**Background**

We build small site machines and sell them from a catalogue to landscapers, hire firms and smallholders. Much of their work is soil, gravel and rubble that has to leave a back garden and end up in a trailer or lorry on the street. Today that takes barrows and a second machine. We want a tracked high-tip mini dumper with a self-loading shovel that one standing operator can drive and work alone.

**Goals**

- Carry 600 kg. The skip holds at least 0.2 m³, struck off along its rim.
- Load itself from a heap on the ground.
- Empty over a trailer side 1.35 m high.
- Travel at 2.5 km/h or more on firm, level ground.
- Turn on the spot on concrete with the full load.
- Climb a 15° slope with the full load, and hold there with the power off.
- Keep the average ground pressure under 50 kPa, with full load and operator, so that lawns survive.

**Constraints**

- 600 machines a year.
- It passes a 900 mm garden gate.
- It rides on a plant trailer with a 2.7 m bed that has 750 kg to spare, and can be lashed down at four points.
- The operator weighs up to 120 kg and rides on the machine.
- It works outdoors in rain, mud and dust, in air up to 35 °C.
- Sites have no mains supply. A machine that has run out of energy is back at work within ten minutes.
- Many users are hirers on their first day. No wrong lever may drive the skip or the shovel into another part of the machine.
- Whoever services the machine under its raised skip must not depend on power or pressure to keep it up.

---

## What the brief adds up to

I allow 633 kg for the machine. With 600 kg of load and a 120 kg operator, 1,353 kg or 13.3 kN stands on the tracks. Four cases size the design:

- the laden turn on concrete
- the lift at full payload
- the start of tipping
- the shovel driven into a heap, which I take as 7 kN on its edge

## How long a track may be

With belts 180 mm wide, 50 kPa needs 0.74 m of contact. Turning pulls the other way, because its torque grows with length. At 0.9 m and a friction of 0.9, the ground resists with 13.3 × 0.9 × 0.9 / 4 = 2.7 kN·m. Over the 510 mm between track centres that is 5.3 kN a track, or 725 N·m at the sprocket's 137.5 mm radius.

A 440 cm³ motor with 138 bar across it gives about 830 N·m after losses, which would be used up at 1.03 m. I choose 900 mm, where a belt of 37 links of 72 mm fits a 12-tooth sprocket.

A spring behind a grease cylinder tensions each idler. It is set to 10.5 kN and gives 20 mm when a stone goes through. Each motor has a spring-applied brake of 1,000 N·m.

## Getting the skip up and over

With the lift down, the lip of the tipped skip would hang 0.62 m above the ground, so the skip must rise by at least 0.73 m. I give it nearly 0.9 m, and it must stay level until it tips.

| Choice | Option | At the brief's limits | Result |
|---|---|---|---|
| Lift | Scissor, 1 m arms | 5° to 73° for 0.87 m; 7.85 kN / tan 5° = 90 kN to start | too much force |
| | Single arm | skip turns 49.5° with the arm; tipping needs about 140° | spills, long tip ram |
| | Arm with level link | under 20 kN; head stays within a few degrees | chosen |
| Shovel | On the chassis | stays 570 mm ahead of the tracks and keeps the lip from the trailer | loses |
| | On the skip | rises with it, out of the way | chosen |
| Energy | Battery | 8 h at 3 kW is 24 kWh, about 200 kg | over the trailer's limit, slow to charge |
| | Petrol engine | refuelled in minutes | chosen |

Both fixed pivots sit high in a tower behind the skip, at 640 and 880 mm. Arm and link run down behind the rear wall and forward under the floor. The arm swings from 20° below level to 29° above, so the skip rises 875 mm and moves back by only 90 mm.

**Lift.** Payload, skip, shovel and head are about 800 kg. The ram works hardest at the top, where the load's lever is about 0.95 m and its own 0.40 m: 7.85 × 0.95 / 0.40 = 19 kN. A 63 mm ram gives 28 kN at 90 bar, and I relieve the lift there to protect the arm. I estimate 260 MPa in the arm plates at a stall, against 355; this is still to be tested, and the welds' fatigue worked out.

**Tip.** The load's centre lies about 0.6 m behind the hinge. With skip and raised shovel that makes 4.4 kN·m. A 50 mm ram at 150 bar, 227 mm below the hinge, gives 6.7.

**Shovel.** Two 40 mm rams give 1.8 kN·m with the shovel on the ground. About 80 kg of soil and the shovel need 1 kN·m. Whether the arms bear the 7 kN push, all on one corner, must still be worked out.

## Tipping without catching the shovel

The shovel turns with the skip. If it hung down while the skip tips, it would strike the ground, or the lift's arms once raised. Two proximity switches therefore open two normally closed valves. The skip tips only with the shovel up, and the shovel comes down only with the skip down. A broken lead shuts the valves. A tilt switch on the valve plate also keeps the tip valve shut while the machine leans more than 3°.

## One engine, three oil streams

Three pump sections give 27 L/min at 150 bar. That is 6.75 kW of oil, or 8 kW at the shaft, from a 10 kW engine that gives about 8.5 at the pump's 3,000 rpm. The charging coil and 35 °C air eat into that surplus, so full pressure on all three must be tested; if the engine sags, the pump must shrink. Two sections feed a track each, so the machine runs straight without a flow divider. The third feeds the rams, and a detented spool can add its oil to both tracks.

Hoses to the head follow the level link. The tip hoses wind round the ram's trunnions, so lifting and tipping unwind them rather than kink them. Hoses with a least radius of 50 mm are laid at 75. The battery's minus lead goes through an isolator with a removable key.

## Materials and processes for 600 a year

At this volume, cut and bent plate needs no dies. Only the wheels repay a pattern.

| Pieces | Material | Process | What it asks of the shape |
|---|---|---|---|
| Main plates of chassis, tower and head | S355, 6 to 12 mm | laser, brake, weld | flat plates, openings to reach the pins |
| Lift arm and link plates | S355, 15 mm | laser, weld, bore in line | pivot tubes through both plates |
| Skip tub and sides | S235, 3 mm | laser, brake, weld | corners left open for the weld |
| Shovel arms | S355, 12 mm | laser, weld | flat outlines |
| Sprockets, cutting edge | wear steel 450 HB | laser, machining | hard as sold, so no quench distorts the bore |
| Idlers, rollers | cast iron | cast, turn | the same 47 mm bearing size in both |
| Pivot pins | hardened shaft steel; 42CrMo4 at the shovel | turn, grind | tapped ends for keepers |
| Axles | C45 | turn, grind | collar between the bearings |
| Covers, door | DC01, 2 mm | laser, brake | flat facets, welded seams |
| Step tread | aluminium, 3 mm | punch, emboss | raised ribs for grip |

Engine, pump, motors, valves, rams, belts, bearings and electrics are bought. Weldments are bored and powder coated before anything is pressed in.

## Building it and getting back in

1. Running gear goes onto the coated chassis.
2. Engine, oil tank, valves and cooler follow.
3. Arm with head, tracks and level link are fitted.
4. Pipes, hoses and wiring are laid, then console, door, covers and step close the rear.
5. The skip is hoisted on, then the shovel, and their hoses are joined up.

For service, a steel channel stowed on the skip is laid over the lift ram's rod and pinned without tools. It holds the arm 35° above its lowest position. The oil tank's cleaning cover is then within reach. Every greased pivot has its own nipple.

## Against the brief

| Target | Result | Verdict |
|---|---|---|
| 600 kg payload | lift needs 19 of 28 kN, tip 4.4 of 6.7 kN·m | forces met; the arm's strength to be tested |
| 0.2 m³ struck | 0.35 m² from the side × 0.64 m = 0.22 m³ | met |
| Loads itself | raises a full shovel with 1.8 kN·m against 1; how well it fills is open | to be tested |
| Over a 1.35 m side | lowest edge of the lip at 1,495 mm | met in height; reach is short |
| 2.5 km/h | 13.5 L/min / 220 cm³ × 0.864 m a turn = 3.2 km/h in fast travel, about 3 after leakage | met |
| Laden turn on concrete | 725 of 830 N·m | to be tested |
| Climb 15° | 4.8 kN needed with rolling drag, 12 available | pull met; balance uphill with the operator on the step isn't shown, and must be worked out laden and empty; at a sharp foot 20 mm are left under the step, whose sag is to be tested |
| Hold 15°, power off | 3.4 kN needed, brakes hold 14.5 | met |
| Under 50 kPa | 13.3 kN / 0.324 m² = 41 kPa | met |
| 900 mm gate | 774 mm over the shovel's pivot bolts | met, 63 mm a side |
| 2.7 m bed, 750 kg, four lashings | 2,415 mm, 633 kg, four shackles | met |
| 120 kg operator | folding steel step, braced under its tread | to be tested |
| Air at 35 °C | cooler sheds 1.8 kW at 40 K, so oil near 75 °C | to be tested |
| Rain, mud and dust | lip seals on idlers and rollers, sealed switches | to be tested |
| Back at work in ten minutes | about 6 L of petrol, poured in 3 min even at 2 L/min; 7 are left for cooling first | met |
| No clash from a wrong lever | interlock of tip and shovel, both ways | met |
| Safe service | prop carries the arm, and the untipped skip sits on the tip ram's bottomed piston; even laden, 19 kN on 520 mm² is 37 MPa | met |

These weak spots remain:

- **Tipping stability.** A load that sticks in the tipped skip hangs about 0.14 m ahead of the idler axis and over 2 m up. With the operator off the step, about 2.4 kN·m then still hold the machine down on level ground. Each degree downhill takes 0.31 of that, so it would go over at 7 to 8°. Tipping is for level ground, which a hirer may misjudge, so the tilt switch keeps the tip valve shut beyond 3°. It can't stop anyone from driving onto a slope with the skip already tipped. That stays open: an alarm for it must be added, and isn't in the model yet. Stability and the 3° need a test.
- **Reach.** The lip stands only 60 mm past the tracks, so the driver must pull right up to the trailer. If a test shows load falling short of the side, hinge and lip must move forward.
- **Oil.** 11.5 L at 27 L/min rests for 26 s in the tank. A baffle and the cooler have to make up for that; if the oil still foams or overheats on test, the tank must grow.
- **Width.** The shovel's arms stand outside the tracks, so they meet a gatepost first.
- **Step.** Its rear edge hangs 790 mm behind the sprocket axis. Where a 15° ramp starts, the track's round end keeps the foot 21 mm behind that axis, so the edge needs 769 × tan 15° = 206 mm. It is 226 mm up; 60 mm lower, it would touch the ground from 12°. The 20 mm left are for its sag under the operator, which needs a test. The service door above still opens by 106°, until it rests on the tread.

design.py (build123d, millimetres) builds the pieces and their assembly, and ends with product, the parts list, where each made piece names the folder of its shop programs. Its other words: bodies: what moves as one, the first standing still; joins: how the copies of a body hold; joints: a tree, each at 0 in the pose drawn; stops: copies that meet at the end of a range; loops: pins that close a linkage; couples: gears, screws, belts and cables; rolls: how it runs on the floor; springs: their two ends; cables: drawn only; order: each copy with the way it comes from, and how far; show: about six seconds of the product at work; along: threaded on before the wire is fixed; digs: goes into the ground; carries: the load of its use; yearly: how many are made in a year; spec: the ratings, loads, sizes and flows of such a product; drives: what moves each axis; tools: tool points with their payload; tolerances: datums, sizes and fits that matter, by piece. Part 1 of 5:

FILE: design.py
"""Stand-on tracked high-tip dumper with a self-loading shovel, 600 kg payload.

x is forward, y to the left; the origin is on the ground under the sprockets. Places are (x, z), and a size
named _Y is a distance from the centre plane. Copy 1 of a pair is on the right, copy 2 on the left.
"""
import math
from functools import cache

from build123d import *


SIDES = RIGHT, LEFT = -1, 1
HANDS = list(zip((1, 2), SIDES, ("right", "left")))
CLEAR = {6: 6.6, 8: 9, 10: 11, 12: 13.5, 16: 17.5}  # clearance holes, ISO 273 medium
PITCH = {6: 1, 8: 1.25, 10: 1.5, 12: 1.75, 14: 1.5, 16: 2, 18: 1, 22: 1.5, 27: 2}
FIT = 0.05  # taken off every pin
SEAM = 0.3  # play of a tube in the plate that it is welded into

# Axes
SPROCKET, IDLER = (0, 157.5), (900, 157.5)  # 37 links of 72 go round 12 teeth at these centres
ROLLERS = (250, 100), (565, 100)
ARM_ROOT, LINK_ROOT = (-25, 640), (-100, 880)
ARM_END, LINK_END = (952, 282), (973, 543)
LIFT_BASE, LIFT_EYE = (146, 200), (811, 279)
TIP_HINGE, TRUNNION = (1095, 673), (944, 446)
TIP_EYE = (586, 446)
SHOVEL_PIVOT, SHOVEL_BASE, SHOVEL_EYE = (648, 445), (268, 412), (575, 400)
STEP_PIVOT = (-535, 228)
DOOR_PIVOT = (-465, 354)
LIFT, TIP, SHOVEL_DOWN, SHOVEL_UP, IDLER_TRAVEL, LEVER_SWING, DOOR_OPEN = 49.5, 91, -2, 125, 45, 12, 105.9

# Tracks and running gear
TRACK_Y, TRACK_W, TRACK_LINKS, TRACK_PITCH = 255, 180, 37, 72
SPROCKET_TEETH, SPROCKET_T, SPROCKET_PCD, HUB_D, HUB_SEAT = 12, 20, 156, 134, 47
SPROCKET_DISH = (92, 108, 3)  # the recess inside its rim: radii and depth
TRACK_IN, TRACK_CORD, TRACK_BACK, TRACK_OUT = 119.5, SPROCKET_TEETH * TRACK_PITCH / math.tau, 141, SPROCKET[1]  # radii round the wheels
MOTOR_D, MOTOR_L, MOTOR_PCD, MOTOR_PLATE_T, MOTOR_SCREWS = 112, 148, 144, 15, 8
MOTOR_PORTS, MOTOR_PORT_IN, MOTOR_LEAK_IN, MOTOR_PORT_UP = (-17, 17), 100, 132, 47
FRAME_W, FRAME_T, FRAME_REAR, FRAME_LOW, FRAME_TOP, FRAME_END_T = 114, 5, 182, 80, 236, 8
MOTOR_RIB, MOTOR_RIBS_Z = (45, 90), (104, 224)  # along the motor plate and across its flange, and their heights
FRAME_IN_Y, FRAME_OUT_Y = TRACK_Y - FRAME_W / 2, TRACK_Y + FRAME_W / 2
TRACK_SLIDE, TRACK_SLIDE_T = (310, 575, 263), 20  # its ends, and its top: the upper run sags 14 onto it
AXLE_BOSS_T, TIE_LUGS, TIE_EYE = 8, (177, 635), (327, 240)
BEARING_D, BEARING_BORE, BEARING_W = 47, 20, 14  # 6204
TAPER_W, CUP_W, CUP_BORE, END_SHIM = 15.25, 12, (36.4, 42), 0.5  # 30204 in the idlers, back to back; picked shims leave them 0.05 of end play
CUP_SEAT = BEARING_D - 0.05  # the cups turn under load, and sit tight
WHEEL_BORE, AXLE_THREAD = 40, 28
SLEEVE_D, SLEEVE_L, SEAL_W, AXLE_SHORT = 25, 12.5, 7, 0.3  # the end screws clamp shims, sleeves and inner rings
SHIM = 1  # wheels and oil tank go in with so much room a side; shims of 0.5 to 1.5 are picked to fill it
ROLLER_D, ROLLER_W, ROLLER_SHOULDER = 124, 96, FRAME_W / 2 - FRAME_T - SHIM - SLEEVE_L - BEARING_W
ROLLER_WAIST = (31, 27, 4), (ROLLER_D / 2, 33)  # radius, and from the middle
YOKE_W, YOKE_T, YOKE_H, YOKE_BACK, YOKE_PLAY = 102, 10, 100, 756, 0.7
IDLER_RIM, IDLER_HUB, IDLER_SHOULDER = 26, 78, YOKE_W / 2 - YOKE_T - SHIM - SLEEVE_L - TAPER_W
IDLER_COLLAR = IDLER_SHOULDER + TAPER_W - BEARING_W - END_SHIM
IDLER_WEB = (101, IDLER_RIM / 2), (97, 6, 5), (36, 7, 6), (33, IDLER_HUB / 2)
YOKE_BEND, YOKE_L = 15, IDLER[0] + 20 - YOKE_BACK
YOKE_RAILS, YOKE_RAIL_H, IDLER_SLOT_X, FRAME_NOSE = (675, 905), 12, 738, 905
SPRING_L, SPRING_D, SPRING_WIRE, RECOIL = 170, 94, 18, 20  # recoil spring, set to 10.5 kN: twice what a laden track can pull; 20 kN at its stop, against 2 x 28 kN for the idler's bearings
BULKHEAD_X, BULKHEAD_T, SEAT_T, SEAT_PILOT, SPRING_PILOT = 326, 10, 6, 44, 8  # the bulkhead's front, and the spring's seats
TENSIONER_X, TENSIONER_L, TENSIONER_ROD = BULKHEAD_X + SEAT_T + SPRING_L, 200, 135  # the grease cylinder, from its flange on the spring
STUD_END, STUD_THREAD = BULKHEAD_X - BULKHEAD_T - 20 - TENSIONER_X, 40
FILL_VALVE, FILL_VALVE_Y = (525, 186), 22
FILL_THREAD, FILL_STUD, FILL_HEAD = 14, 14, 14  # one turn out, the valve lifts off its seat and bleeds through a hole in the barrel

# Chassis and tower
SIDE_Y, PLATE_T, FLOOR_Z, FLOOR_T, DECK_Z = 158, 8, 135, 6, 348
TOWER_Y, RAIL_TOP, TOWER_REAR, TOWER_FOOT = 205, 412, -168, 135
NOSE_ROOT, NOSE_X, NOSE_Y, NOSE_Z, NOSE_RISE = 880, 1000, 75, 220, 1.5
CROSS_TUBES, FLOOR_REAR, CROSS_LOW, CROSS_TOP, CROSS_T = (BULKHEAD_X + 24, 700), 110, FLOOR_Z - 40, 190, 12
LEDGE_GUSSETS, SIDE_BOLT = (72, 110, 210, 305, 800), (608, 326)
BED_Z, BED_Y, BED_REAR, APRON = 250, 226, -430, (-482, 306)  # engine bed
BEAM_X, BEAM_Z, BEAM_Y = (-500, -460), (172, 252), 229  # so high that the step clears the foot of a 15 degree ramp
REST_BOLTS, REST, REST_T = ((158, 378), (246, 378)), (245, 158), 10
RAM_LUG_Y = 39
VALVE_X, VALVE_Z, VALVE_PLATE_X, VALVE_PLATE_BACK = -305, 795, -335, -345
VALVE_SCREWS = [(y, z) for y in (-120, 80) for z in (812, 862)]
TANK_SCREWS = (-120, 795), (-120, 430)
CONSOLE_SCREWS = (-335, 850), (-200, 834)
FILTER_Y, FILTER_TABS, FILTER_HEAD, TAB_T, TAB_Z = -177, (-179, -153), (-387, 695), 7, 805  # it hangs on the valve plate by tabs
COOLER_PLATE, FAN, FAN_D = ((-345, 462), (-148, 792)), (-262, 578), 150  # on the right, where the cooler draws outside air through the cover's mesh
COOLER_Y, COOLER_W, COOLER_TOP, EAR_T = (256, 292), 180, 728, 4
COOLER_PORTS, COOLER_EARS = ((-283, 683), (-249, 709)), ((-325, 474), (-235, 474), (-325, 742), (-195, 742))  # in and out
PLATE_CLAMPS, PLATE_CLIPS = {(-201, 482): -90, (-269, 482): -65}, ((-318, 510), (-318, 660))  # on the cooler plate: pump hoses and loom; the battery's minus lead
VALVE_CLIPS, VALVE_EARTH = ((-70, 796), (110, 796)), (165, 812)  # on the valve plate, (y, z)
TILT_SWITCH, TILT_EAR = (155, 838), 26  # on the valve plate's back, (y, z), and how far its screws stand to either side
HORN, EARTH, COVER_FOOT = (-372, 180), (-190, -128), (-395, 213)  # on the engine bed

# Lift
LINK_T, ARM_Y, LINK_Y = 15, 50, 105  # inner faces
ROOT_TUBE_D, ROOT_TUBE_Y, ROOT_PIN, PIN, RAM_PIN = 55, 181, 30, 25, 20
BUSH = {"Root bush": (ROOT_PIN, 34, 30), "Shovel bush": (ROOT_PIN, 34, 20), "Pivot bush": (PIN, 28, 20), "Eye bush": (RAM_PIN, 23, 25)}  # bore, outside and length
HEAD_Y, HEAD_T, HINGE_TUBE_Y = 37, 10, 103
TRUNNION_BOLT, TRUNNION_T, TRUNNION_R, DOWEL_D, DOWEL_R = 38, 20, 30, 8, 22
HEAD_TIE, LAMP_LEAD, ARM_TOP_Z = (1017, LINK_END[1]), (1050, 540), 325
KEEPER_L, KEEPER_T, PIN_THREAD, LINK_NIPPLE, SHOVEL_NIPPLE = 36, 4, 22, 34, 24
KEEPERS = {"arm root": 170, "link root": -60, "arm end": 150, "link end": 220, "lift base": -90, "lift eye": 180,
           "hinge": 195, "tip eye": 170, "shovel base": 90, "shovel eye": 52, "shovel pivot": 90}  # the way each points
LINK_CLAMPS = {(94, 560): -59, (330, 400): 0, (700, 400): 0}  # hose clamps, and the way the hoses run through each
HOSE_D, CLAMP_OFF, CLAMP_PITCH, CLAMP_H = 13, 16, 34, 27
LAMP, LAMP_SHELF = (1088, 562), 494

# Skip
SKIP_T, SKIP_FLOOR, SKIP_REAR, SKIP_BACK_TOP, SKIP_LIP, SKIP_SLOPE = 3, 501, 200, (-62, 1004), (1120, 784), 40
SKIP_CORNER, WALL_Y, WALL_KNEE, WALL_LEAN, WALL_FOOT_Y = (-55, 1027), 316, 535, 0.058, 301
RAIL, RAIL_Y, RAIL_REAR, SKIP_RIBS = 40, 312, 215, (REST[0], 700)
RIM_ENDS, RIM_CUT, RIM_STRIP = (20, 1112), 42, (150, 1085, 32)  # the strip's ends along the rim, and its width
KEEL_Y, KEEL_T, PAD_T, HINGE_LUG_T = 38, 10, 8, 20
TEE, TEE_PAD_T, COUPLERS = (275, 200), 12, 24  # down the slope from the lip, and from the centre plane
PIPE_CLAMP, PIPE_PITCH, PIPE_D, PIPE_OFF = 48, 20, 10, 9
DOUBLER = (300, 570)
PROP, PROP_T, PROP_PIN = (300, 48, 58), 4, (105, 45)  # its length
PROP_AT, PROP_OFF = (310, -288), 12  # up the rear wall, from the centre plane, and off the wall
PROP_PIN_D, PROP_GRIP, PROP_HOLE, PROP_HOLE_D = 10, 90, (740, 250), 16  # in use the pin goes in from outside, through this hole in either plate of the lift arm
SWITCH_D, SWITCH_L, SWITCH_NUT, SWITCH_BRACKET_Y = 18, 48, 4, 303  # the interlock's two switches, on the left
SHOVEL_SWITCH, SKIP_SWITCH = ((731, 424), 320), ((630, 446), 34)  # place and face: one sees the raised shovel's arm cheek, the other the tip ram's gland while the skip is down

# Shovel
SHOVEL_ARM_Y, SHOVEL_ARM_T, SHOVEL_RAM_Y, SHOVEL_BOSS, SHOVEL_BOSS_D = 360, 12, 346, (323, 376), 42
BRACKET_W, FIN_T, FIN_L, STOP_SPARE = 52, 12, 170, 2  # the stop blocks stand 2 degrees past the end of the rams' stroke
HEEL, BACK_SLOPE, BACK_L, PAN_T, PAN_Y, EDGE_X = (1392, 22), 48, 234, 4, 345, 1625
EDGE_T, EDGE_W, EDGE_BEVEL = 8, 60, 30
MOUNT_Y, MOUNT_BOLTS, CROSS_AT, SHOVEL_PAD_T = 240, (105, 212), 169, 16
MOUNT_ENDS = 56, 228

# Covers: the corners of the right cover's facets
COVER_T, COVER_Y, COVER_IN_Y, COVER_HOLE = 2, 322, 209, 7.5
COVER_FACE = (-376, 730), (-426, 495), (-291, 361), (-98, 479), (-147, 689)
COVER_PEAK = (-43, -252, 793)
COVER_WINDOWS = {
    "middle": [[(-340, 704), (-166, 677), (-155, 622), (-220, 590)], [(-369, 686), (-407, 499), (-298, 399)], [(-324, 644), (-275, 396), (-148, 482)]],
    "front": [[(-49, 759), (-130, 679), (-119, 639), (-17, 633)], [(-103, 611), (15, 507), (-10, 605)], [(-103, 565), (-88, 494), (43, 394), (25, 473)]],
    "lower": [[(-99, 466), (-149, 438), (-80, 372), (13, 379)], [(-176, 422), (-207, 397), (-195, 314), (-105, 362)], [(-235, 381), (-280, 348), (-258, 229), (-220, 284)]]}
EXHAUST, EXHAUST_D = (-184, 584), 48
MESH_T, MESH_HOLE, MESH_PITCH = 1, 8, 11
CONSOLE_T, CONSOLE_REAR, CONSOLE_Z, CONSOLE_L, CONSOLE_SLOPE, CONSOLE_BEND = 2.5, -378, 911, 305, 13, 40
CONSOLE_Y = TOWER_Y + 0.5 + CONSOLE_T  # it slips over the tower
RAIL_D, RAIL_BEND, HANDRAIL_Y, HANDRAIL_FOOT = 25, 50, 146, 222  # 25 mm lie between rail and knobs, ISO 13854
HANDRAIL_SUNK, HANDRAIL_TURN, HANDRAIL_LEG, HANDRAIL_REACH = 38, 67, 54, 148
PANEL = {"key": (150, -100), "horn": (150, -60), "light": (150, 20), "charge": (150, -20), "oil": (60, -144), "throttle": (205, -72),
         "fuse": (205, -108)}
STOP_BUTTON, FILLER = (135, -26), (208, -20)  # on the console's back, toward the driver, and on its top
ISOLATOR = (-250, 862)  # on the left
DEVICE_DEPTH = {"key": 45, "horn": 40, "light": 40, "charge": 30, "oil": 30, "throttle": 30, "isolator": 45, "fuse": 40, "stop": 48}
DOOR_Y, DOOR = 218, ((-489, 348), (-458, 790), (-376, 832))
LATCH_UP, STRIKE_IN, DOOR_BUFFER = 390, 19, 15
PIVOT_D, PIVOT_L, PIVOT_FLANGE, PIVOT_HOLE = 20, 9.5, (28, 2.5), 10.5  # step and door turn on sleeves that their screws clamp
FRICTION_T = BED_Y - FLOOR_T - DOOR_Y  # washers and disc springs hold the door at any angle, with 14 N m against its 9
STEP_REAR, STEP_TOP, STEP_Y, STEP_T, STEP_CORNER, TREAD_T = -790, 260, 228, 4, 30, 3
TREAD_RIB, TREAD_PITCH = (24, 3, 1.5), 30  # the flat top of a rib, and its height
TREAD_MIDDLE, TREAD_ROWS = -665, (7, 14)
TREAD_SCREWS = [(TREAD_MIDDLE + u * (TREAD_ROWS[0] - 1) / 2 * TREAD_PITCH, s * (TREAD_ROWS[1] - 1) / 2 * TREAD_PITCH) for u in SIDES for s in SIDES]
SPRING_POSTS, STEP_SPRING_Y, STEP_SPRING_D, STEP_SPRING_WIRE, STEP_RIB_X = ((-673, 238), (-503, 198)), 260, 22, 3.5, -552
LEVERS_Y, LEVER_Z = (-100, -65, -23, 19, 61, 103), 925  # one hand spans the two track levers
LONG_LEVER, SHORT_LEVER, BALL_D = (-4, 150), (4, 100), 42  # lean, and length to the knob's seat: the short levers are straight and low, so that their grips pass 25 mm under the balls

# Power pack
ENGINE, SHAFT_Z, ENGINE_PCD, BELL_L = (-150, -10, BED_Z), 133, 110, 100
ENGINE_FEET = [(x, y) for x in (-55, -158) for y in (-86, 110)]
PUMP_SCREWS, PILOT_D = [(u, v) for u in (-26, 26) for v in (-36, 36)], 59  # engine and pump centre in the bell housing's bore
SILENCER, SHIELD_UP, SHIELD_SCREWS = ((-150, 140, 308), (-62, 280, 415)), 12, ((-128, 165), (-128, 255), (-84, 210))  # from the engine's origin
TANK, TANK_T, TANK_Y = ((14, 432), (-165, 451), (-165, 810), (-108, 810), (-78, 775), (-78, 598)), 3, 176  # its floor falls toward drain and cleaning cover
FLOOR_PORTS, RETURN_PORT = {"suction": (42, 125), "drain": (142, -76), "leak oil": (66, -90)}, (-151, 738)  # down the floor, and y; y and z on the rear wall
OIL_LEVEL, NECK_D, DROP_D, DROP_X, DROP_END, BAFFLE = 767, 34, 32, -135, 510, (-50, 640)
HATCH_AT, HATCH, HATCH_RIM, HATCH_T = (97, -35), (130, 126), 20, 5  # the cleaning opening: down the slope and y, its length and width, and its cover
GASKET_T, GASKET_SET, STRAINER = 2, 1.7, (64, 90)  # the gasket, free and squeezed
LANES, LANE_CLAMPS = {"right track": -143, "left track": 143, "lift": 90}, (715, 120)  # each pair of pipes on the tank's front; their clamps, by height and down the slope
PORT_THREAD, PORT_STUD_L, PORT_BOSS, BOSS_OUT, TAIL_L = 27, 14, 16, 10, 22  # M27 x 2, ISO 6149
BATTERY, BATTERY_AT, BATTERY_POSTS, STRAP_T, STRAP_FOOT = (175, 87, 155), (-290, -183), (72, -28), 2, 102
FUSE_BLOCK, POST_H, FUSE_SEAT = (68, 24, 30), 12, 15  # it covers the plus post
BATTERY_PAD, BATTERY_Z = 3, BED_Z + 2.3  # the strap squeezes the pad


# Sketching and placing

def polar(centre, radius, angle):
    return centre[0] + radius * math.cos(math.radians(angle)), centre[1] + radius * math.sin(math.radians(angle))


def heading(a, b):
    return math.degrees(math.atan2(b[1] - a[1], b[0] - a[0]))


def beside(start, angle, along, off=0):
    """The place so far along a slanted line, and so far to its left."""
    return polar(polar(start, along, angle), off, angle + 90)


def xyz(place, y=0):
    return Vector(place[0], y, place[1])


def contour(*circles):
    """A face whose edge runs anticlockwise round circles (x, y, r) like a belt: r < 0 is a hollow, no r a corner."""
    circles = [(*c, 0)[:3] for c in circles]
    ways = [heading(a, b) - math.degrees(math.acos((a[2] - b[2]) / math.dist(a[:2], b[:2]))) for a, b in zip(circles, circles[1:] + circles[:1])]
    edges = []
    for k, c in enumerate(circles):
        before, after, following = ways[k - 1], ways[k], circles[(k + 1) % len(circles)]
        if c[2]:
            turn = (after - before) % 360 - 360 * (c[2] < 0)
            edges.append(Edge.make_three_point_arc(*(polar(c, c[2], a) for a in (before, before + turn / 2, after))))
        edges.append(Edge.make_line(polar(c, c[2], after), polar(following, following[2], after)))
    return Face(Wire(edges))


def rounded(*corners, r=0):
    """A polygon (x, y) or (x, y, radius) with rounded corners."""
    if sum(a[0] * b[1] - a[1] * b[0] for a, b in zip(corners, corners[1:] + corners[:1])) < 0:
        corners = corners[::-1]
    circles = []
    for a, b, c in zip(corners[-1:] + corners, corners, corners[1:] + corners[:1]):
        turn = (heading(b, c) - heading(a, b) + 180) % 360 - 180
        radius = math.copysign((*b, r)[2], turn)
        circles.append((*beside(b, heading(a, b), -radius * math.tan(math.radians(turn / 2)), radius), radius))
    return contour(*circles)


def holes(d, *places):
    with Locations(*places):
        Circle(d / 2, mode=Mode.SUBTRACT)


def pin_seat(d, place, keeper):
    """A pin's hole, and the M8 thread for its keeper."""
    holes(d, place)
    holes(8, polar(place, KEEPER_L, KEEPERS[keeper]))


def pin_way(place, keeper):
    """An opening in the way to a pin, for its reamer, the pin, its keeper and a socket on both bolts."""
    add(contour((*place, 20), (*polar(place, KEEPER_L, KEEPERS[keeper]), 13)), mode=Mode.SUBTRACT)


def rod(d, start, end, mode=Mode.ADD):
    """Adds a cylinder from one point to another to the part in hand, or takes it out."""
    way = Vector(end) - Vector(start)
    add(Solid.make_cylinder(d / 2, way.length, Plane(origin=start, z_dir=way)), mode=mode)


def block(low, high, mode=Mode.ADD):
    add(Solid.make_box(*(Vector(high) - Vector(low)), Plane(origin=low)), mode=mode)


def lathe(*half_section):
    """Revolves corners (radius, z) about z."""
    revolve(Plane.XZ * rounded(*half_section), Axis.Z)


def hexagon(across, low, high, mode=Mode.ADD):
    extrude(Plane.XY.offset(low) * rounded(*(polar((0, 0), across / math.sqrt(3), 60 * k) for k in range(6))), high - low, dir=(0, 0, 1), mode=mode)


def facet(a, b, c):
    return Plane(origin=a, x_dir=Vector(b) - Vector(a), z_dir=(Vector(b) - Vector(a)).cross(Vector(c) - Vector(a)))


def onto(plane, place):
    """The point of a plane that lies at (x, z)."""
    return xyz(place, (plane.origin - xyz(place)).dot(plane.z_dir) / plane.z_dir.Y)


def local(plane, point):
    return tuple(plane.to_local_coords(Vector(point)))[:2]


def set_back(corners, start, way, by):
    """Cuts a flat outline back to so far from the line through start; way points from the line into the outline."""
    kept = []
    for (a, *r), (b, *_) in zip(corners, corners[1:] + corners[:1]):
        u, v = (a - start).dot(way) - by, (b - start).dot(way) - by
        kept += [(a, *r)] * (u >= 0) + ([(a + (b - a) * (u / (u - v)),)] if u * v < 0 else [])
    return kept


def folded(t, r, inside, *panels, relief=0):
    """Sheet of thickness t, bent with the inside radius r. Each panel is a list of corners (x, y, z) or (x, y, z, radius) on
    one face of the sheet, and the metal lies toward the point inside. A panel's first two corners lie on the bend that joins it
    to an earlier one. Panels that only meet stand back from each other for a corner weld, and the bends
    end short of their corners by the relief."""
    drawn = [[Vector(*tuple(c)[:3]) for c in panel] for panel in panels]
    cut = [[(p, *tuple(c)[3:]) for p, c in zip(points, panel)] for points, panel in zip(drawn, panels)]
    middles = [sum(points, Vector()) / len(points) for points in drawn]
    into = lambda k, a, b: (middles[k] - a - (b - a).normalized() * (middles[k] - a).dot((b - a).normalized())).normalized()
    first = facet(*drawn[0][:3]).z_dir
    normals, bends = [first * math.copysign(1, first.dot(Vector(inside) - drawn[0][0]))], []
    for k, (a, b, *_) in list(enumerate(drawn))[1:]:
        parent = next(j for j in range(k) if all(abs((p - drawn[j][0]).dot(normals[j])) < 1e-4 for p in (a, b)))
        back, on = into(parent, a, b), into(k, a, b)
        axis, angle = Axis(a, on.cross(back)), 180 - back.get_angle(on)
        normals.append(normals[parent].rotate(Axis((0, 0, 0), axis.direction), angle))
        outer = on.dot(normals[parent]) > 0
        by = (r + t * outer) * math.tan(math.radians(angle / 2))
        cut[parent], cut[k] = set_back(cut[parent], a, back, by), set_back(cut[k], a, on, by)
        bends.append((parent, k, axis, angle, back, on, by, (r + t) if outer else -r))
        for j in set(range(k)) - {parent}:
            if len(met := [p for p in drawn[k] if any((p - q).length < 1e-4 for q in drawn[j])]) == 2:
                gap = t * math.tan(math.radians(normals[j].get_angle(normals[k]) / 2)) + SEAM
                cut[j], cut[k] = (set_back(cut[i], met[0], into(i, *met), gap) for i in (j, k))
    solids = []
    for corners, normal in zip(cut, normals):
        plane = Plane(origin=corners[0][0], z_dir=normal)
        solids.append(Solid.extrude(plane * rounded(*((*local(plane, p), *radius) for p, *radius in corners)), normal * t))
    for parent, k, axis, angle, back, on, by, radius in bends:
        spans = [[(p - axis.position).dot(axis.direction) for p, *_ in cut[i] if abs((p - axis.position).dot(way) - by) < 1e-4] for i, way in ((parent, back), (k, on))]
        a, b = (axis.position + back * by + axis.direction * end for end in (max(map(min, spans)) + relief, min(map(max, spans)) - relief))
        section = Face(Wire.make_polygon([a, b, b + normals[parent] * t, a + normals[parent] * t]))
        solids.append(Solid.revolve(section, angle, Axis(a + normals[parent] * radius, axis.direction)))
    return solids[0].fuse(*solids[1:], tol=1e-4).clean()


def strip(a, b, y, far_y=None):
    """A panel across the machine from the place a to b."""
    return [xyz(a, -y), xyz(a, y), xyz(b, far_y or y), xyz(b, -(far_y or y))]


def box_tube(w, h, wall, length):
    """Cold-formed hollow section along x, EN 10219."""
    with BuildPart() as tube:
        with BuildSketch(Plane.YZ):
            RectangleRounded(w, h, 2 * wall)
            RectangleRounded(w - 2 * wall, h - 2 * wall, wall, mode=Mode.SUBTRACT)
        extrude(amount=length)
    return tube.part


def sleeve(outer, bore, length, nipple=None):
    """A pivot tube along z from 0, with lead-ins, and an M6 thread for a grease nipple so far along."""
    with BuildPart() as tube:
        a, b = bore / 2, outer / 2
        lathe((a + 0.8, 0), (b - 1, 0), (b, 1), (b, length - 1), (b - 1, length), (a + 0.8, length), (a, length - 0.8), (a, 0.8))
        if nipple:
            rod(6, (0, 0, nipple), (outer, 0, nipple), Mode.SUBTRACT)
    return tube.part


def facing(origin, way, x_dir=None):
    return Plane(origin=origin, z_dir=way, x_dir=x_dir).location


def across(place, y, way, turn=0):
    """At a place and y, with z toward +y or -y (way), and x turned so far up from forward."""
    return facing(xyz(place, y), (0, way, 0), xyz(polar((0, 0), 1, turn)))


def outward(s, place, y, turn=0):
    return across(place, s * y, s, turn)


def inward(s, place, y, turn=0):
    return across(place, s * y, -s, turn)


def tilted(place, angle, y=0):
    """At a place, with x rising by the angle."""
    return Pos(xyz(place, y)) * Rot(0, -angle, 0)


def paired(s, plane):
    """A plane on the right, or where the same flat piece lies, turned over, on the left."""
    flip = lambda v: Vector(v.X, -s * v.Y, v.Z)
    return facing(flip(plane.origin), flip(plane.z_dir) * -s, flip(plane.x_dir))


def ring(count, d, start=0):
    return [polar((0, 0), d / 2, start + 360 * k / count) for k in range(count)]


# Running gear

def track_place(run):
    """A place on the belt's cord, so far round from the sprocket's rear; z points outward."""
    bow, straight = math.pi * TRACK_CORD, IDLER[0] - SPROCKET[0]
    run = (run + bow / 2) % (2 * bow + 2 * straight)
    front, run = divmod(run, bow + straight)
    angle = 90 + 180 * front + math.degrees(min(run, bow) / TRACK_CORD)
    centre = polar((straight * front, 0), max(run - bow, 0), 180 * front)
    return tilted(polar(centre, TRACK_CORD, angle), angle - 90)


def make_rubber_track():
    straight = IDLER[0] - SPROCKET[0]
    back, crown, inner = TRACK_BACK - TRACK_CORD, TRACK_OUT - TRACK_CORD, TRACK_IN - TRACK_CORD
    pad = lambda length, y0, y1, z: Wire.make_polygon([(-length / 2, y0, z), (length / 2, y0, z), (length / 2, y1, z), (-length / 2, y1, z)])
    lug = Solid.make_loft([pad(42, 14, TRACK_W / 2 - 0.5, back - 3), pad(24, 18, TRACK_W / 2 - 12, crown)])
    horn = Solid.make_loft([pad(30, 15, 29, inner + 2), pad(12, 16, 24, inner - 24)])
    with BuildPart() as track:
        with BuildSketch(Plane.XZ):
            with Locations((straight / 2, 0)):
                SlotCenterToCenter(straight, 2 * TRACK_BACK)
                SlotCenterToCenter(straight, 2 * TRACK_IN, mode=Mode.SUBTRACT)
        extrude(amount=TRACK_W / 2, both=True)
        with Locations(*(track_place(k * TRACK_PITCH) for k in range(TRACK_LINKS))):
            Box(42, 26, 44, mode=Mode.SUBTRACT)  # windows for the sprocket
        add([track_place((k + 0.5 + 0.25 * s) * TRACK_PITCH) * Rot(0, 0, 90 - 90 * s) * lug for k in range(TRACK_LINKS) for s in SIDES]
            + [track_place((k + 0.5) * TRACK_PITCH) * Rot(0, 0, 90 - 90 * s) * horn for k in range(TRACK_LINKS) for s in SIDES])
    return track.part


def make_track_motor():  # its rear holds the parking brake, the counterbalance valve and the valve that shifts it by its own pressure
    with BuildPart() as motor:
        lathe((0, -MOTOR_L), (48, -MOTOR_L), (MOTOR_D / 2, 8 - MOTOR_L), (MOTOR_D / 2, 0), (84, 0), (84, 15), (40, 15), (40, 100), (0, 100))
        for x, y in ring(MOTOR_SCREWS, MOTOR_PCD, 22.5):
            rod(10, (x, y, 0), (x, y, 15), Mode.SUBTRACT)
        for s in SIDES:  # G3/8 work ports, G1/4 for leak oil; those that take no hose are plugged
            block((-50, s * 52 - 10, -MOTOR_L), (50, s * 52 + 10, -80), Mode.SUBTRACT)
            for x in MOTOR_PORTS:
                rod(22, (x, 0, -MOTOR_PORT_IN), (x, s * MOTOR_PORT_UP, -MOTOR_PORT_IN))
                rod(18, (x, 0, -MOTOR_LEAK_IN), (x, s * MOTOR_PORT_UP, -MOTOR_LEAK_IN))
        rod(18, (0, 0, -MOTOR_L - 5), (0, 0, -MOTOR_L))  # one more leak-oil port
    return motor.part


def make_drive_hub():
    with BuildPart() as hub:
        r = HUB_D / 2
        lathe((40.05, 16), (r + 8, 16), (r + 8, 30), (89, 30), (89, HUB_SEAT), (r, HUB_SEAT), (r, 132), (r - 1.5, 133), (r, 134), (r, 143), (r - 4, 147), (0, 147), (0, 100.2), (40.05, 100.2))
        for x, y in ring(MOTOR_SCREWS, SPROCKET_PCD):
            rod(10, (x, y, 30), (x, y, HUB_SEAT), Mode.SUBTRACT)
        for x, y in ring(12, 112, 15):  # the cover's screws
            rod(8, (x, y, 143), (x, y, 147), Mode.SUBTRACT)
        for x, y in ring(2, 104, 90):  # oil plugs
            rod(12, (x, y, 142), (x, y, 147), Mode.SUBTRACT)
    return hub.part


def make_sprocket():
    with BuildPart() as sprocket:
        with BuildSketch():
            Circle(TRACK_IN - 0.05)
            with PolarLocations(0, SPROCKET_TEETH):
                add(rounded((TRACK_IN - 5, -18), (TRACK_BACK - 2, -7, 5), (TRACK_BACK - 2, 7, 5), (TRACK_IN - 5, 18)))
            holes(HUB_D + 0.1, (0, 0))
            holes(CLEAR[10], *ring(MOTOR_SCREWS, SPROCKET_PCD))
        extrude(amount=SPROCKET_T)
        with BuildSketch(Plane.XY.offset(SPROCKET_T)):
            Circle(SPROCKET_DISH[1])
            Circle(SPROCKET_DISH[0], mode=Mode.SUBTRACT)
        extrude(amount=-SPROCKET_DISH[2], mode=Mode.SUBTRACT)
    return sprocket.part


def wheel_bore(half, shoulder, d=BEARING_D):
    """The seats for two bearings of 47 mm and their seals, from +z to -z."""
    seat = [(d / 2 + 1, half), (d / 2, half - 1), (d / 2, shoulder), (WHEEL_BORE / 2, shoulder)]
    return seat + [(r, -z) for r, z in seat[::-1]]


def make_roller():
    r, half = ROLLER_D / 2, ROLLER_W / 2
    flange = [*ROLLER_WAIST, (r, half - 2), (r - 2, half)]
    with BuildPart() as roller:
        lathe(*[(c[0], -c[1], *c[2:]) for c in flange[::-1]], *flange, *wheel_bore(half, ROLLER_SHOULDER))
    return roller.part


def make_idler():  # web and hub
    r, rim, half = TRACK_IN - 0.05, IDLER_RIM / 2, IDLER_HUB / 2
    side = [(r, rim - 2), (r - 2, rim), *IDLER_WEB]
    with BuildPart() as idler:
        lathe(*[(c[0], -c[1], *c[2:]) for c in side[::-1]], *side, *wheel_bore(half, IDLER_SHOULDER, CUP_SEAT))
    return idler.part


def axle(room, shoulder):
    length = room - 2 * AXLE_SHORT
    end = [(SLEEVE_D / 2, shoulder), (BEARING_BORE / 2, shoulder), (BEARING_BORE / 2, length / 2 - 1), (BEARING_BORE / 2 - 1, length / 2), (6, length / 2), (6, length / 2 - AXLE_THREAD), (0, length / 2 - AXLE_THREAD)]
    with BuildPart() as part:
        lathe(*[(r, -z) for r, z in end[::-1]], *end)
    return part.part


def make_roller_axle():
    return axle(FRAME_W - 2 * (FRAME_T + SHIM), ROLLER_SHOULDER)


def make_idler_axle():
    return axle(YOKE_W - 2 * (YOKE_T + SHIM), IDLER_COLLAR)


def make_taper_cup():  # its back lies on z = 0
    with BuildPart() as cup:
        lathe((CUP_BORE[0] / 2, 0), (BEARING_D / 2, 0, 1), (BEARING_D / 2, CUP_W), (CUP_BORE[1] / 2, CUP_W))
    return cup.part


def make_taper_cone():  # with its rollers and cage
    low, rollers = TAPER_W - BEARING_W, lambda z: (CUP_BORE[0] + (CUP_BORE[1] - CUP_BORE[0]) * z / CUP_W) / 2 - 0.05
    with BuildPart() as cone:
        lathe((BEARING_BORE / 2, low), (14, low), (14, low + 1), (rollers(low + 1), low + 1), (rollers(CUP_W), CUP_W), (16.5, CUP_W + 1), (16.5, TAPER_W), (BEARING_BORE / 2, TAPER_W))
    return cone.part


def make_idler_yoke():
    y, z, front = YOKE_W / 2, YOKE_H / 2, IDLER[0] - YOKE_BACK
    with BuildPart() as yoke:
        add(folded(YOKE_T, YOKE_BEND, (50, 0, 0), [(0, -y, -z), (0, y, -z), (0, y, z), (0, -y, z)],
                   *([(0, s * y, -z), (0, s * y, z), (YOKE_L, s * y, z), (YOKE_L, s * y, -z)] for s in SIDES)))
        rod(CLEAR[12], (0, 0, 0), (YOKE_T, 0, 0), Mode.SUBTRACT)
        for s in SIDES:
            with Locations(outward(s, (front, 0), y)):
                CounterSinkHole(CLEAR[12] / 2, 13.7, YOKE_T, 90)
    return yoke.part


def make_recoil_spring():
    with BuildPart() as spring:
        lathe((SPRING_D / 2 - SPRING_WIRE, 0), (SPRING_D / 2, 0), (SPRING_D / 2, SPRING_L), (SPRING_D / 2 - SPRING_WIRE, SPRING_L))
    return spring.part


def disc(d, bore, t):
    with BuildPart() as part:
        with BuildSketch():
            Circle(d / 2)
            holes(bore, (0, 0))
        extrude(amount=t)
    return part.part


def make_spring_seat():
    return disc(SPRING_D, CLEAR[16], SEAT_T)


def make_seat_pilot():  # centres the seat in the bulkhead
    return disc(SEAT_PILOT, CLEAR[16], BULKHEAD_T)


def make_recoil_stop():
    return disc(54, 48, SPRING_L - SPRING_PILOT - RECOIL)


def make_axle_boss():
    return disc(40, CLEAR[12], AXLE_BOSS_T)


def frame_side(top):
    return [(FRAME_REAR, top), (FRAME_NOSE, top), (FRAME_NOSE, FRAME_TOP - 16), (952, IDLER[1], 70), (898, FRAME_LOW, 6), (FRAME_REAR, FRAME_LOW)]


def frame_holes(d, *places):
    for place in places:
        rod(d, xyz(place, -FRAME_W), xyz(place, FRAME_W), Mode.SUBTRACT)


def make_right_track_frame():
    y, side = FRAME_W / 2, frame_side(FRAME_TOP)
    with BuildPart() as frame:
        add(folded(FRAME_T, FRAME_T, xyz(IDLER), strip(side[0], side[1], y), [(x, -y, z, *r) for x, z, *r in side]))
        with BuildSketch(Plane.XY.offset(FRAME_TOP)):  # slot for the idler
            with Locations((IDLER_SLOT_X + 12, 0)):
                RectangleRounded(200, 36, 17, align=(Align.MIN, Align.CENTER))
        extrude(amount=-FRAME_T, mode=Mode.SUBTRACT)
        frame_holes(CLEAR[12], *ROLLERS)
        frame_holes(36, FILL_VALVE)  # for the grease gun
    return frame.part


def make_left_track_frame():
    with BuildPart() as frame:
        mirror(make_right_track_frame(), Plane.XZ)
    return frame.part


def make_inner_frame_plate():
    with BuildPart() as plate:
        with BuildSketch(Plane.XZ):
            add(rounded(*frame_side(FRAME_TOP - FRAME_T)))
        extrude(amount=FRAME_T / 2, both=True)
        frame_holes(CLEAR[12], *ROLLERS)
    return plate.part


def make_frame_end():  # two lie together: one closes the track frame, the other is the motor plate's flange
    with BuildPart() as plate:
        with BuildSketch(Plane.YZ):
            with Locations((0, (FRAME_LOW + FRAME_TOP) / 2)):
                RectangleRounded(FRAME_W, FRAME_TOP - FRAME_LOW, 6)
        extrude(amount=-FRAME_END_T)
    return plate.part


def make_track_slide():
    rear, front, top = TRACK_SLIDE
    with BuildPart() as slide:
        with BuildSketch(Plane.XZ):
            add(rounded((rear, FRAME_TOP), (rear + 6, top, 22), (front - 6, top, 22), (front, FRAME_TOP),
                        (front - 22, FRAME_TOP), (front - 24, top - 16, 8), (rear + 24, top - 16, 8), (rear + 22, FRAME_TOP)))
        extrude(amount=TRACK_SLIDE_T / 2, both=True)
    return slide.part


def make_motor_plate():
    with BuildPart() as plate:
        with BuildSketch(Plane.XZ):
            add(contour((*SPROCKET, 92), (218, CROSS_LOW + 1, 6), (218, FRAME_TOP - FRAME_T - 6, 6)))
            holes(MOTOR_D + 0.5, SPROCKET)
            holes(CLEAR[10], *[(SPROCKET[0] + x, SPROCKET[1] + z) for x, z in ring(MOTOR_SCREWS, MOTOR_PCD, 22.5)])
            pin_way(LIFT_BASE, "lift base")
        extrude(amount=MOTOR_PLATE_T / 2, both=True)
    return plate.part


def make_motor_rib():  # in the corner between the motor plate and its flange
    along, wide = MOTOR_RIB
    with BuildPart() as rib:
        with BuildSketch():
            add(rounded((0, 0), (0, wide), (-6, wide), (-along, 6), (-along, 0)))
        extrude(amount=FLOOR_T / 2, both=True)
    return rib.part


def make_yoke_rail():
    with BuildPart() as rail:
        Box(YOKE_RAILS[1] - YOKE_RAILS[0], YOKE_T, YOKE_RAIL_H, align=(Align.MIN, Align.CENTER, Align.MIN))
    return rail.part


def make_yoke_bed():  # carries the yoke, and ties the frame's walls together beside the idler
    half = [(YOKE_RAILS[0], FRAME_W / 2 - FRAME_T), (YOKE_RAILS[1], FRAME_W / 2 - FRAME_T), (YOKE_RAILS[1], 20, 5), (IDLER_SLOT_X, 20, 19)]
    with BuildPart() as bed:
        with BuildSketch():
            add(rounded(*half, *[(c[0], -c[1], *c[2:]) for c in half[::-1]]))
        extrude(amount=-YOKE_RAIL_H)
    return bed.part


def make_tension_bulkhead():
    y, top = FRAME_W / 2 - FRAME_T, FRAME_TOP - FRAME_T - IDLER[1]
    half = [(y, -SPRING_D / 2), (y, top - 6), (y - 6, top)]
    with BuildPart() as plate:
        with BuildSketch(Plane.YZ):
            add(rounded(*half, *[(-u, z) for u, z in half[::-1]]))
            holes(SEAT_PILOT + 1, (0, 0))
        extrude(amount=-BULKHEAD_T)
    return plate.part


def make_tensioner_barrel():
    x, z, r = FILL_VALVE[0] - TENSIONER_X, FILL_VALVE[1] - IDLER[1], SPRING_D / 2 - 4
    with BuildPart() as barrel:
        revolve(Plane.XY * rounded((STUD_END, 0), (STUD_END, 8), (-SPRING_PILOT, 8), (-SPRING_PILOT, 28), (0, 28), (0, r), (4, r), (14, 22.5), (TENSIONER_L, 22.5), (TENSIONER_L, 0)), Axis.X)
        block((x - 12, -FILL_VALVE_Y, 0), (x + 12, FILL_VALVE_Y, z + 12))
        rod(30.1, (YOKE_BACK - TENSIONER_ROD - IDLER_TRAVEL - TENSIONER_X, 0, 0), (TENSIONER_L, 0, 0), Mode.SUBTRACT)
        for s in SIDES:  # the port that points inward is plugged
            seat = s * (FILL_VALVE_Y - FILL_STUD)
            rod(FILL_THREAD, (x, s * FILL_VALVE_Y, z), (x, seat - s, z), Mode.SUBTRACT)
            rod(3, (x, seat + s, z), (x + 12, seat + s, z), Mode.SUBTRACT)  # it bleeds forward, inside the track frame
    return barrel.part


def make_tension_valve():  # a ball check valve under the nipple
    with BuildPart() as valve:
        hexagon(19, 0, FILL_HEAD)
        rod(FILL_THREAD, (0, 0, -FILL_STUD), (0, 0, 0))
        rod(6, (0, 0, FILL_HEAD - 8), (0, 0, FILL_HEAD), Mode.SUBTRACT)
    return valve.part


def make_tensioner_rod():
    with BuildPart() as part:
        rod(30, (-TENSIONER_ROD, 0, 0), (0, 0, 0))
        rod(12, (-22, 0, 0), (0, 0, 0), Mode.SUBTRACT)
    return part.part


def make_tie_lug():
    root = FRAME_OUT_Y - TIE_EYE[0]
    with BuildPart() as lug:
        with BuildSketch(Plane.YZ):
            add(contour((root, -48), (root + 4, -48), (0, 0, 14), (root, -8)))
            holes(10.5, (0, 0))
        extrude(amount=5, both=True)
    return lug.part


def make_shackle():
    with BuildPart() as bow:
        with BuildLine(Plane.XZ) as path:
            Polyline((-10, 0), (-10, -16), (-14, -30))
            ThreePointArc((-14, -30), (0, -50), (14, -30))
            Polyline((14, -30), (10, -16), (10, 0))
        for edge in path.edges():
            sweep(Plane(origin=edge @ 0, z_dir=edge % 0) * Face(Wire.make_circle(3.5)), edge)
        with Locations(*[(s * x, 0, z) for s in SIDES for x, z in ((10, -16), (14, -30))]):
            Sphere(3.8)
        for s in SIDES:
            rod(20, (s * 6, 0, 0), (s * 14, 0, 0))
        rod(10, (0, 0, 0), (14, 0, 0), Mode.SUBTRACT)
        rod(8, (-14, 0, 0), (0, 0, 0), Mode.SUBTRACT)
    return bow.part


def make_shackle_pin():
    with BuildPart() as pin:
        rod(8, (-14, 0, 0), (-6, 0, 0))
        rod(9.9, (-6, 0, 0), (14.2, 0, 0))
        rod(15, (14.2, 0, 0), (18, 0, 0))
        rod(14, (23, -2.5, 0), (23, 2.5, 0))
    return pin.part


# Chassis

def nose_top(x):
    return x, NOSE_Z + (NOSE_X - x) * NOSE_RISE


def make_chassis_side():
    with BuildPart() as side:
        with BuildSketch(Plane.XZ):
            add(rounded((BEAM_X[1], BEAM_Z[0]), (-390, BEAM_Z[0], 20), (-350, FLOOR_Z, 20), (NOSE_ROOT, FLOOR_Z), (NOSE_ROOT, DECK_Z), (TOWER_REAR, DECK_Z),
                        (TOWER_REAR, BED_Z - FLOOR_T), (BEAM_X[1], BED_Z - FLOOR_T)))
            holes(172, SPROCKET)  # room for the motor and its screws
            pin_way(LIFT_BASE, "lift base")
            pin_way(LIFT_EYE, "lift eye")
            holes(10, SIDE_BOLT)
        extrude(amount=PLATE_T / 2, both=True)
    return side.part


def make_chassis_floor():
    y = SIDE_Y - PLATE_T
    with BuildPart() as floor:
        with BuildSketch():
            add(rounded((FLOOR_REAR, -y), (NOSE_ROOT + 2, -y), (NOSE_X - 5, 4 - NOSE_Y), (NOSE_X - 5, NOSE_Y - 4), (NOSE_ROOT + 2, y), (FLOOR_REAR, y)))
            holes(30, (540, -100), (540, 100), (900, 0))  # drains
        extrude(amount=FLOOR_T)
    return floor.part


def make_cross_tube():
    return box_tube(80, 40, 4, 2 * FRAME_IN_Y)


def make_cross_plate():  # carries the lift ram's lugs and braces the motor plates
    y, top = FRAME_IN_Y - MOTOR_PLATE_T, FRAME_TOP - FRAME_T
    inner, outer = SIDE_Y - PLATE_T - SEAM, SIDE_Y + SEAM
    half = [(y, CROSS_LOW), (y, top), (outer, top), (outer, FLOOR_Z), (inner, FLOOR_Z), (inner, CROSS_TOP)]
    with BuildPart() as plate:
        with BuildSketch(Plane.YZ):
            add(rounded(*half, *[(-u, z) for u, z in half[::-1]]))
        extrude(amount=-CROSS_T)
    return plate.part


def make_frame_web():  # in line with the track frame's bulkhead
    with BuildPart() as web:
        Box(BULKHEAD_T, FRAME_IN_Y - SIDE_Y, FRAME_TOP - FRAME_T - FLOOR_Z, align=(Align.MAX, Align.CENTER, Align.MIN))
    return web.part


def make_deck_ledge():
    with BuildPart() as ledge:
        Box(NOSE_ROOT - 10 - TOWER_REAR, TOWER_Y - SIDE_Y + PLATE_T, PLATE_T, align=(Align.MIN, Align.CENTER, Align.MIN))
    return ledge.part


def make_ledge_gusset():
    with BuildPart() as gusset:
        with BuildSketch(Plane.YZ):
            add(rounded((SIDE_Y, DECK_Z), (TOWER_Y - 6, DECK_Z), (TOWER_Y - 6, DECK_Z - 6), (SIDE_Y + 6, DECK_Z - 24), (SIDE_Y, DECK_Z - 24)))
        extrude(amount=FLOOR_T / 2, both=True)
    return gusset.part


def make_deck_rail():
    low = DECK_Z + PLATE_T
    with BuildPart() as rail:
        with BuildSketch(Plane.XZ):
            add(rounded((TOWER_FOOT, low), (NOSE_ROOT - 10, low), (NOSE_ROOT - 10, RAIL_TOP - 20), (NOSE_ROOT - 25, RAIL_TOP), (TOWER_FOOT, RAIL_TOP)))
            holes(CLEAR[10], *REST_BOLTS)
        extrude(amount=PLATE_T / 2, both=True)
    return rail.part


def make_nose_plate():
    top, root = nose_top(NOSE_X), nose_top(NOSE_ROOT)
    with BuildPart() as nose:
        add(folded(5, 5, xyz(IDLER), strip((NOSE_X, FLOOR_Z), top, NOSE_Y),
                   *([(NOSE_X, s * NOSE_Y, FLOOR_Z), xyz(top, s * NOSE_Y), xyz(root, s * SIDE_Y) + (2.9, 0, -4.35), (NOSE_ROOT + 2.9, s * SIDE_Y, FLOOR_Z)] for s in SIDES)))
    return nose.part


def make_nose_rim():
    long = math.dist(nose_top(NOSE_X), nose_top(NOSE_ROOT))
    half = [(0, NOSE_Y), (long, SIDE_Y + 3), (long, 130), (150, 130, 20), (28, 60, 20)]
    with BuildPart() as rim:
        with BuildSketch():
            add(rounded(*half, *[(c[0], -c[1], *c[2:]) for c in half[::-1]]))
        extrude(amount=-5)
    return rim.part

def console_side(up, down=0):
    """A place so far up the console's top from its rear edge, and so far under it."""
    return beside((CONSOLE_REAR, CONSOLE_Z), CONSOLE_SLOPE, up, -down)


def console_place(up, y=0):
    return tilted(console_side(up), CONSOLE_SLOPE, y)


def make_tower_side():
    low = DECK_Z + PLATE_T
    with BuildPart() as side:
        with BuildSketch(Plane.XZ):
            add(rounded((TOWER_REAR, low), (TOWER_FOOT, low), (TOWER_FOOT, 490, 40), (35, 770, 100), (*console_side(322, 43), 15), console_side(4, 43), (*console_side(4, 128), 10), (TOWER_REAR, 770, 40)))
            pin_seat(ROOT_PIN, ARM_ROOT, "arm root")
            pin_seat(ROOT_PIN, LINK_ROOT, "link root")
            holes(CLEAR[8], *TANK_SCREWS)
            holes(6, *CONSOLE_SCREWS)
            holes(22.5, ISOLATOR)
        extrude(amount=PLATE_T / 2, both=True)
    return side.part


def make_root_boss():
    return disc(54, ROOT_PIN, 15)


def make_valve_plate():
    with BuildPart() as plate:
        with BuildSketch(Plane.YZ):
            with Locations((0, VALVE_Z + 36)):
                Rectangle(2 * (TOWER_Y - PLATE_T), 88)
            holes(CLEAR[8], *VALVE_SCREWS)
            holes(8, *[(y, TAB_Z) for y in FILTER_TABS], VALVE_EARTH)  # the coat is masked round the earth bolt
            holes(6, *VALVE_CLIPS, *[(TILT_SWITCH[0] + s * TILT_EAR, TILT_SWITCH[1]) for s in SIDES])
        extrude(amount=VALVE_PLATE_BACK - VALVE_PLATE_X)
    return plate.part


def make_cooler_plate():  # laps the right tower side, and parts the cooler's intake from the engine's air
    (rear, low), (front, top) = COOLER_PLATE
    with BuildPart() as plate:
        with BuildSketch(Plane.XZ):
            add(rounded((rear, low), (front, low), (front, top), (rear, top), r=6))
            holes(FAN_D, FAN)
            holes(32, *COOLER_PORTS)
            holes(8, *PLATE_CLAMPS)
            holes(6, *COOLER_EARS, *PLATE_CLIPS)
        extrude(amount=FLOOR_T)
    return plate.part


def make_engine_bed():
    z = BED_Z - FLOOR_T
    with BuildPart() as bed:
        add(folded(FLOOR_T, 8, xyz(ARM_ROOT), strip((BED_REAR, z), (TOWER_REAR, z), BED_Y), strip((BED_REAR, z), APRON, BED_Y)))
        with BuildSketch(Plane.XY.offset(z)):
            with Locations(*[(ENGINE[0] + x, ENGINE[1] + y) for x, y in ENGINE_FEET]):
                Circle(CLEAR[10] / 2)
            with Locations(*[(BATTERY_AT[0] + s * STRAP_FOOT, BATTERY_AT[1]) for s in SIDES]):
                Circle(3)
            with Locations(*[(COVER_FOOT[0], s * COVER_FOOT[1]) for s in SIDES]):
                Circle(COVER_HOLE / 2)
            with Locations(EARTH, HORN):  # the coat is masked round the earth bolt
                Circle(CLEAR[8] / 2)
        extrude(amount=FLOOR_T, mode=Mode.SUBTRACT)
    return bed.part


def make_door_lug():
    slope = heading((BED_REAR, BED_Z - FLOOR_T), APRON)
    with BuildPart() as lug:
        with BuildSketch(Plane.XZ):
            add(contour(beside(APRON, slope, -2, -FLOOR_T), beside(APRON, slope, -50, -FLOOR_T), (*DOOR_PIVOT, 22)))
            holes(PIVOT_D + 0.3, DOOR_PIVOT)
        extrude(amount=FLOOR_T / 2, both=True)
    return lug.part


def make_ram_lug():
    z = FLOOR_Z + FLOOR_T
    with BuildPart() as lug:
        with BuildSketch(Plane.XZ):
            add(contour((FLOOR_REAR, z), (CROSS_TUBES[0] + 40, z), (CROSS_TUBES[0] + 40, z + 15), (*LIFT_BASE, 34), (FLOOR_REAR, CROSS_TOP)))
            pin_seat(ROOT_PIN, LIFT_BASE, "lift base")
        extrude(amount=5, both=True)
    return lug.part


def make_step_beam():
    return box_tube(BEAM_X[1] - BEAM_X[0], BEAM_Z[1] - BEAM_Z[0], 4, 2 * BEAM_Y)


def make_step_lug():
    with BuildPart() as lug:
        with BuildSketch(Plane.XZ):
            add(contour((BEAM_X[0] - 10, BEAM_Z[0] + 8, 8), (BEAM_X[1] - 8, BEAM_Z[0] + 8, 8), (BEAM_X[1] - 8, BEAM_Z[1] - 8, 8), (*STEP_PIVOT, 24)))
            holes(PIVOT_D + 0.3, STEP_PIVOT)
            holes(8, SPRING_POSTS[1])
        extrude(amount=PLATE_T / 2, both=True)
    return lug.part


def make_rest_bracket():
    top, low = SKIP_FLOOR - RAIL - 30, DECK_Z + PLATE_T + 4
    ends = REST_BOLTS[0][0] - 18, REST_BOLTS[1][0] + 18
    half, y = (ends[1] - ends[0]) / 2, TOWER_Y - PLATE_T - REST[1]
    with BuildPart() as bracket:
        add(folded(REST_T, 16, (0, 0, low), [(-half, y, top), (half, y, top), (half, y, low, 6), (-half, y, low, 6)], [(-half, y, top), (half, y, top), (half, -24, top, 6), (-half, -24, top, 6)]))
        for s in SIDES:
            rod(10, (s * (half - 18), 0, REST_BOLTS[0][1]), (s * (half - 18), y, REST_BOLTS[0][1]), Mode.SUBTRACT)
            rod(8, (s * (REST[0] - sum(ends) / 2), 0, top - REST_T), (s * (REST[0] - sum(ends) / 2), 0, top), Mode.SUBTRACT)
    return bracket.part


# Lift: a four-bar of arm, level link and head

def make_lift_arm():
    with BuildPart() as arm:
        with BuildSketch(Plane.XZ):
            add(contour((*ARM_ROOT, 40), (205, 342, 112), (815, 290, 62), (*ARM_END, 30), (860, ARM_TOP_Z - 100, 100), (375, ARM_TOP_Z + 320, -320)))
            holes(ROOT_TUBE_D + SEAM, ARM_ROOT)
            holes(PROP_HOLE_D, PROP_HOLE)
            pin_seat(ROOT_PIN, LIFT_EYE, "lift eye")
            pin_seat(PIN, ARM_END, "arm end")
        extrude(amount=LINK_T / 2, both=True)
    return arm.part


def make_arm_web():
    with BuildPart() as web:
        with BuildSketch():
            RectangleRounded(450, 2 * ARM_Y + LINK_T, 8)
            with Locations((25, 0)):  # the service prop goes through here onto the ram's rod
                RectangleRounded(PROP[0] + 24, PROP[1] + 14, 10, mode=Mode.SUBTRACT)
        extrude(amount=FLOOR_T)
    return web.part


def make_level_link():
    with BuildPart() as link:
        with BuildSketch(Plane.XZ):
            add(contour((*LINK_ROOT, 40), (-294, 582, -300), (215, 435, 90), (TIP_EYE[0], 735, 400), (775, 455, 100), (*LINK_END, 35), (785, 525, -80), (236, 485, -40), (-130, 668, 200)))
            holes(ROOT_TUBE_D + SEAM, LINK_ROOT)
            pin_seat(PIN, LINK_END, "link end")
            holes(8, *LINK_CLAMPS)
            holes(200, (TIP_EYE[0], TIP_EYE[1] + 79))  # lets the tip ram's pin pass
        extrude(amount=LINK_T / 2, both=True)
    return link.part


def make_root_tube():
    return sleeve(ROOT_TUBE_D, ROOT_PIN + 4, 2 * ROOT_TUBE_Y, ROOT_TUBE_Y)


def dowels(centre):
    """Two dowels take the tip ram's thrust off each trunnion bearing's bolts."""
    return [polar(centre, DOWEL_R, s * 45) for s in SIDES]


def make_head_plate():
    with BuildPart() as plate:
        with BuildSketch(Plane.XZ):
            add(contour((*ARM_END, 30), (1040, 455, 62), (1330, 545, -234), (*TIP_HINGE, 32), (*LINK_END, 35), (TRUNNION[0], TRUNNION[1] + 20, 34), (TRUNNION[0], TRUNNION[1] - 30, 34)))
            holes(50 + SEAM, TIP_HINGE)
            holes(45 + SEAM, ARM_END, LINK_END)
            with Locations((TRUNNION[0] - 30, TRUNNION[1])):  # the trunnion enters from behind
                SlotCenterToCenter(60, PIN + 2, mode=Mode.SUBTRACT)
            holes(10, *[(TRUNNION[0], TRUNNION[1] + s * TRUNNION_BOLT) for s in SIDES])
            holes(DOWEL_D, *dowels(TRUNNION))
            holes(16, LAMP_LEAD)
        extrude(amount=HEAD_T / 2, both=True)
    return plate.part


def make_head_tie():  # takes the bending of the link bosses
    return box_tube(RAIL, RAIL, 3, 2 * HEAD_Y)


def make_hinge_tube():
    return sleeve(50, PIN + 3, 2 * HINGE_TUBE_Y, HINGE_TUBE_Y)


def make_arm_tube():
    return sleeve(45, PIN + 3, 2 * ARM_Y - 1, ARM_Y - 0.5)


def make_link_boss():
    return sleeve(45, PIN + 3, LINK_Y - 0.5 - HEAD_Y, LINK_NIPPLE)


def make_lamp_shelf():
    with BuildPart() as shelf:
        with BuildSketch():
            with Locations((-18, 0)):
                Rectangle(56, 2 * HEAD_Y)
            holes(CLEAR[8], (-4, 0))
        extrude(amount=-FLOOR_T)
    return shelf.part


def make_trunnion_bearing():
    with BuildPart() as bearing:
        with BuildSketch():
            add(contour((0, -TRUNNION_BOLT, 15), (0, 0, TRUNNION_R), (0, TRUNNION_BOLT, 15), (0, 0, TRUNNION_R)))
            holes(PIN + 3, (0, 0))
            holes(CLEAR[10], (0, -TRUNNION_BOLT), (0, TRUNNION_BOLT))
            holes(DOWEL_D, *dowels((0, 0)))
        extrude(amount=TRUNNION_T)
        rod(6, (0, 0, TRUNNION_T / 2), (TRUNNION_R, 0, TRUNNION_T / 2), Mode.SUBTRACT)
    return bearing.part


def make_keeper():
    with BuildPart() as keeper:
        with BuildSketch():
            add(contour((0, 0, 19), (KEEPER_L, 0, 12)))
            holes(CLEAR[10], (0, 0))
            holes(CLEAR[8], (KEEPER_L, 0))
        extrude(amount=KEEPER_T)
    return keeper.part


def pivot_pin(d, length, both=False):
    """From its keeper end at z = 0 down, with an M10 thread in that end or in both."""
    r, deep = (d - FIT) / 2, PIN_THREAD
    far = [(0, deep - length), (5, deep - length), (5, -length)] if both else [(0, -length)]
    with BuildPart() as pin:
        lathe(*far, (r - 1, -length), (r, 1 - length), (r, -1), (r - 1, 0), (5, 0), (5, -deep), (0, -deep))
    return pin.part


def make_root_pin():
    return pivot_pin(ROOT_PIN, 2 * TOWER_Y)


def make_lift_base_pin():
    return pivot_pin(ROOT_PIN, 2 * RAM_LUG_Y + 20)


def make_lift_eye_pin():
    return pivot_pin(ROOT_PIN, 2 * (ARM_Y + LINK_T))


def make_arm_pin():
    return pivot_pin(PIN, 2 * (ARM_Y + LINK_T))


def make_link_pin():  # a cap on its inner end holds the link plate against the head
    return pivot_pin(PIN, LINK_Y + LINK_T - HEAD_Y + 0.5, both=True)


def make_hinge_pin():
    return pivot_pin(PIN, 2 * (HINGE_TUBE_Y + 0.5 + HINGE_LUG_T))


def make_tip_eye_pin():
    return pivot_pin(PIN, 2 * (KEEL_Y + KEEL_T))


def make_shovel_pin():
    return pivot_pin(ROOT_PIN, SHOVEL_BOSS[1] + 0.5 - (RAIL_Y - RAIL - 10), both=True)


def make_ram_base_pin():
    return pivot_pin(RAM_PIN, SHOVEL_ARM_Y + SHOVEL_ARM_T - RAIL_Y + FIN_T)


def make_ram_eye_pin():
    return pivot_pin(RAM_PIN, SHOVEL_ARM_Y + SHOVEL_ARM_T - SHOVEL_BOSS[0] - 1)


def make_pin_cap():
    return disc(SHOVEL_BOSS_D, CLEAR[10], KEEPER_T)


# Skip

def slope(down, off=0):
    """A place so far down the skip's front from the lip, and so far under its plate."""
    return beside(SKIP_LIP, 180 + SKIP_SLOPE, down, off)


def wall_y(z):
    return WALL_Y + (z - WALL_KNEE) * WALL_LEAN
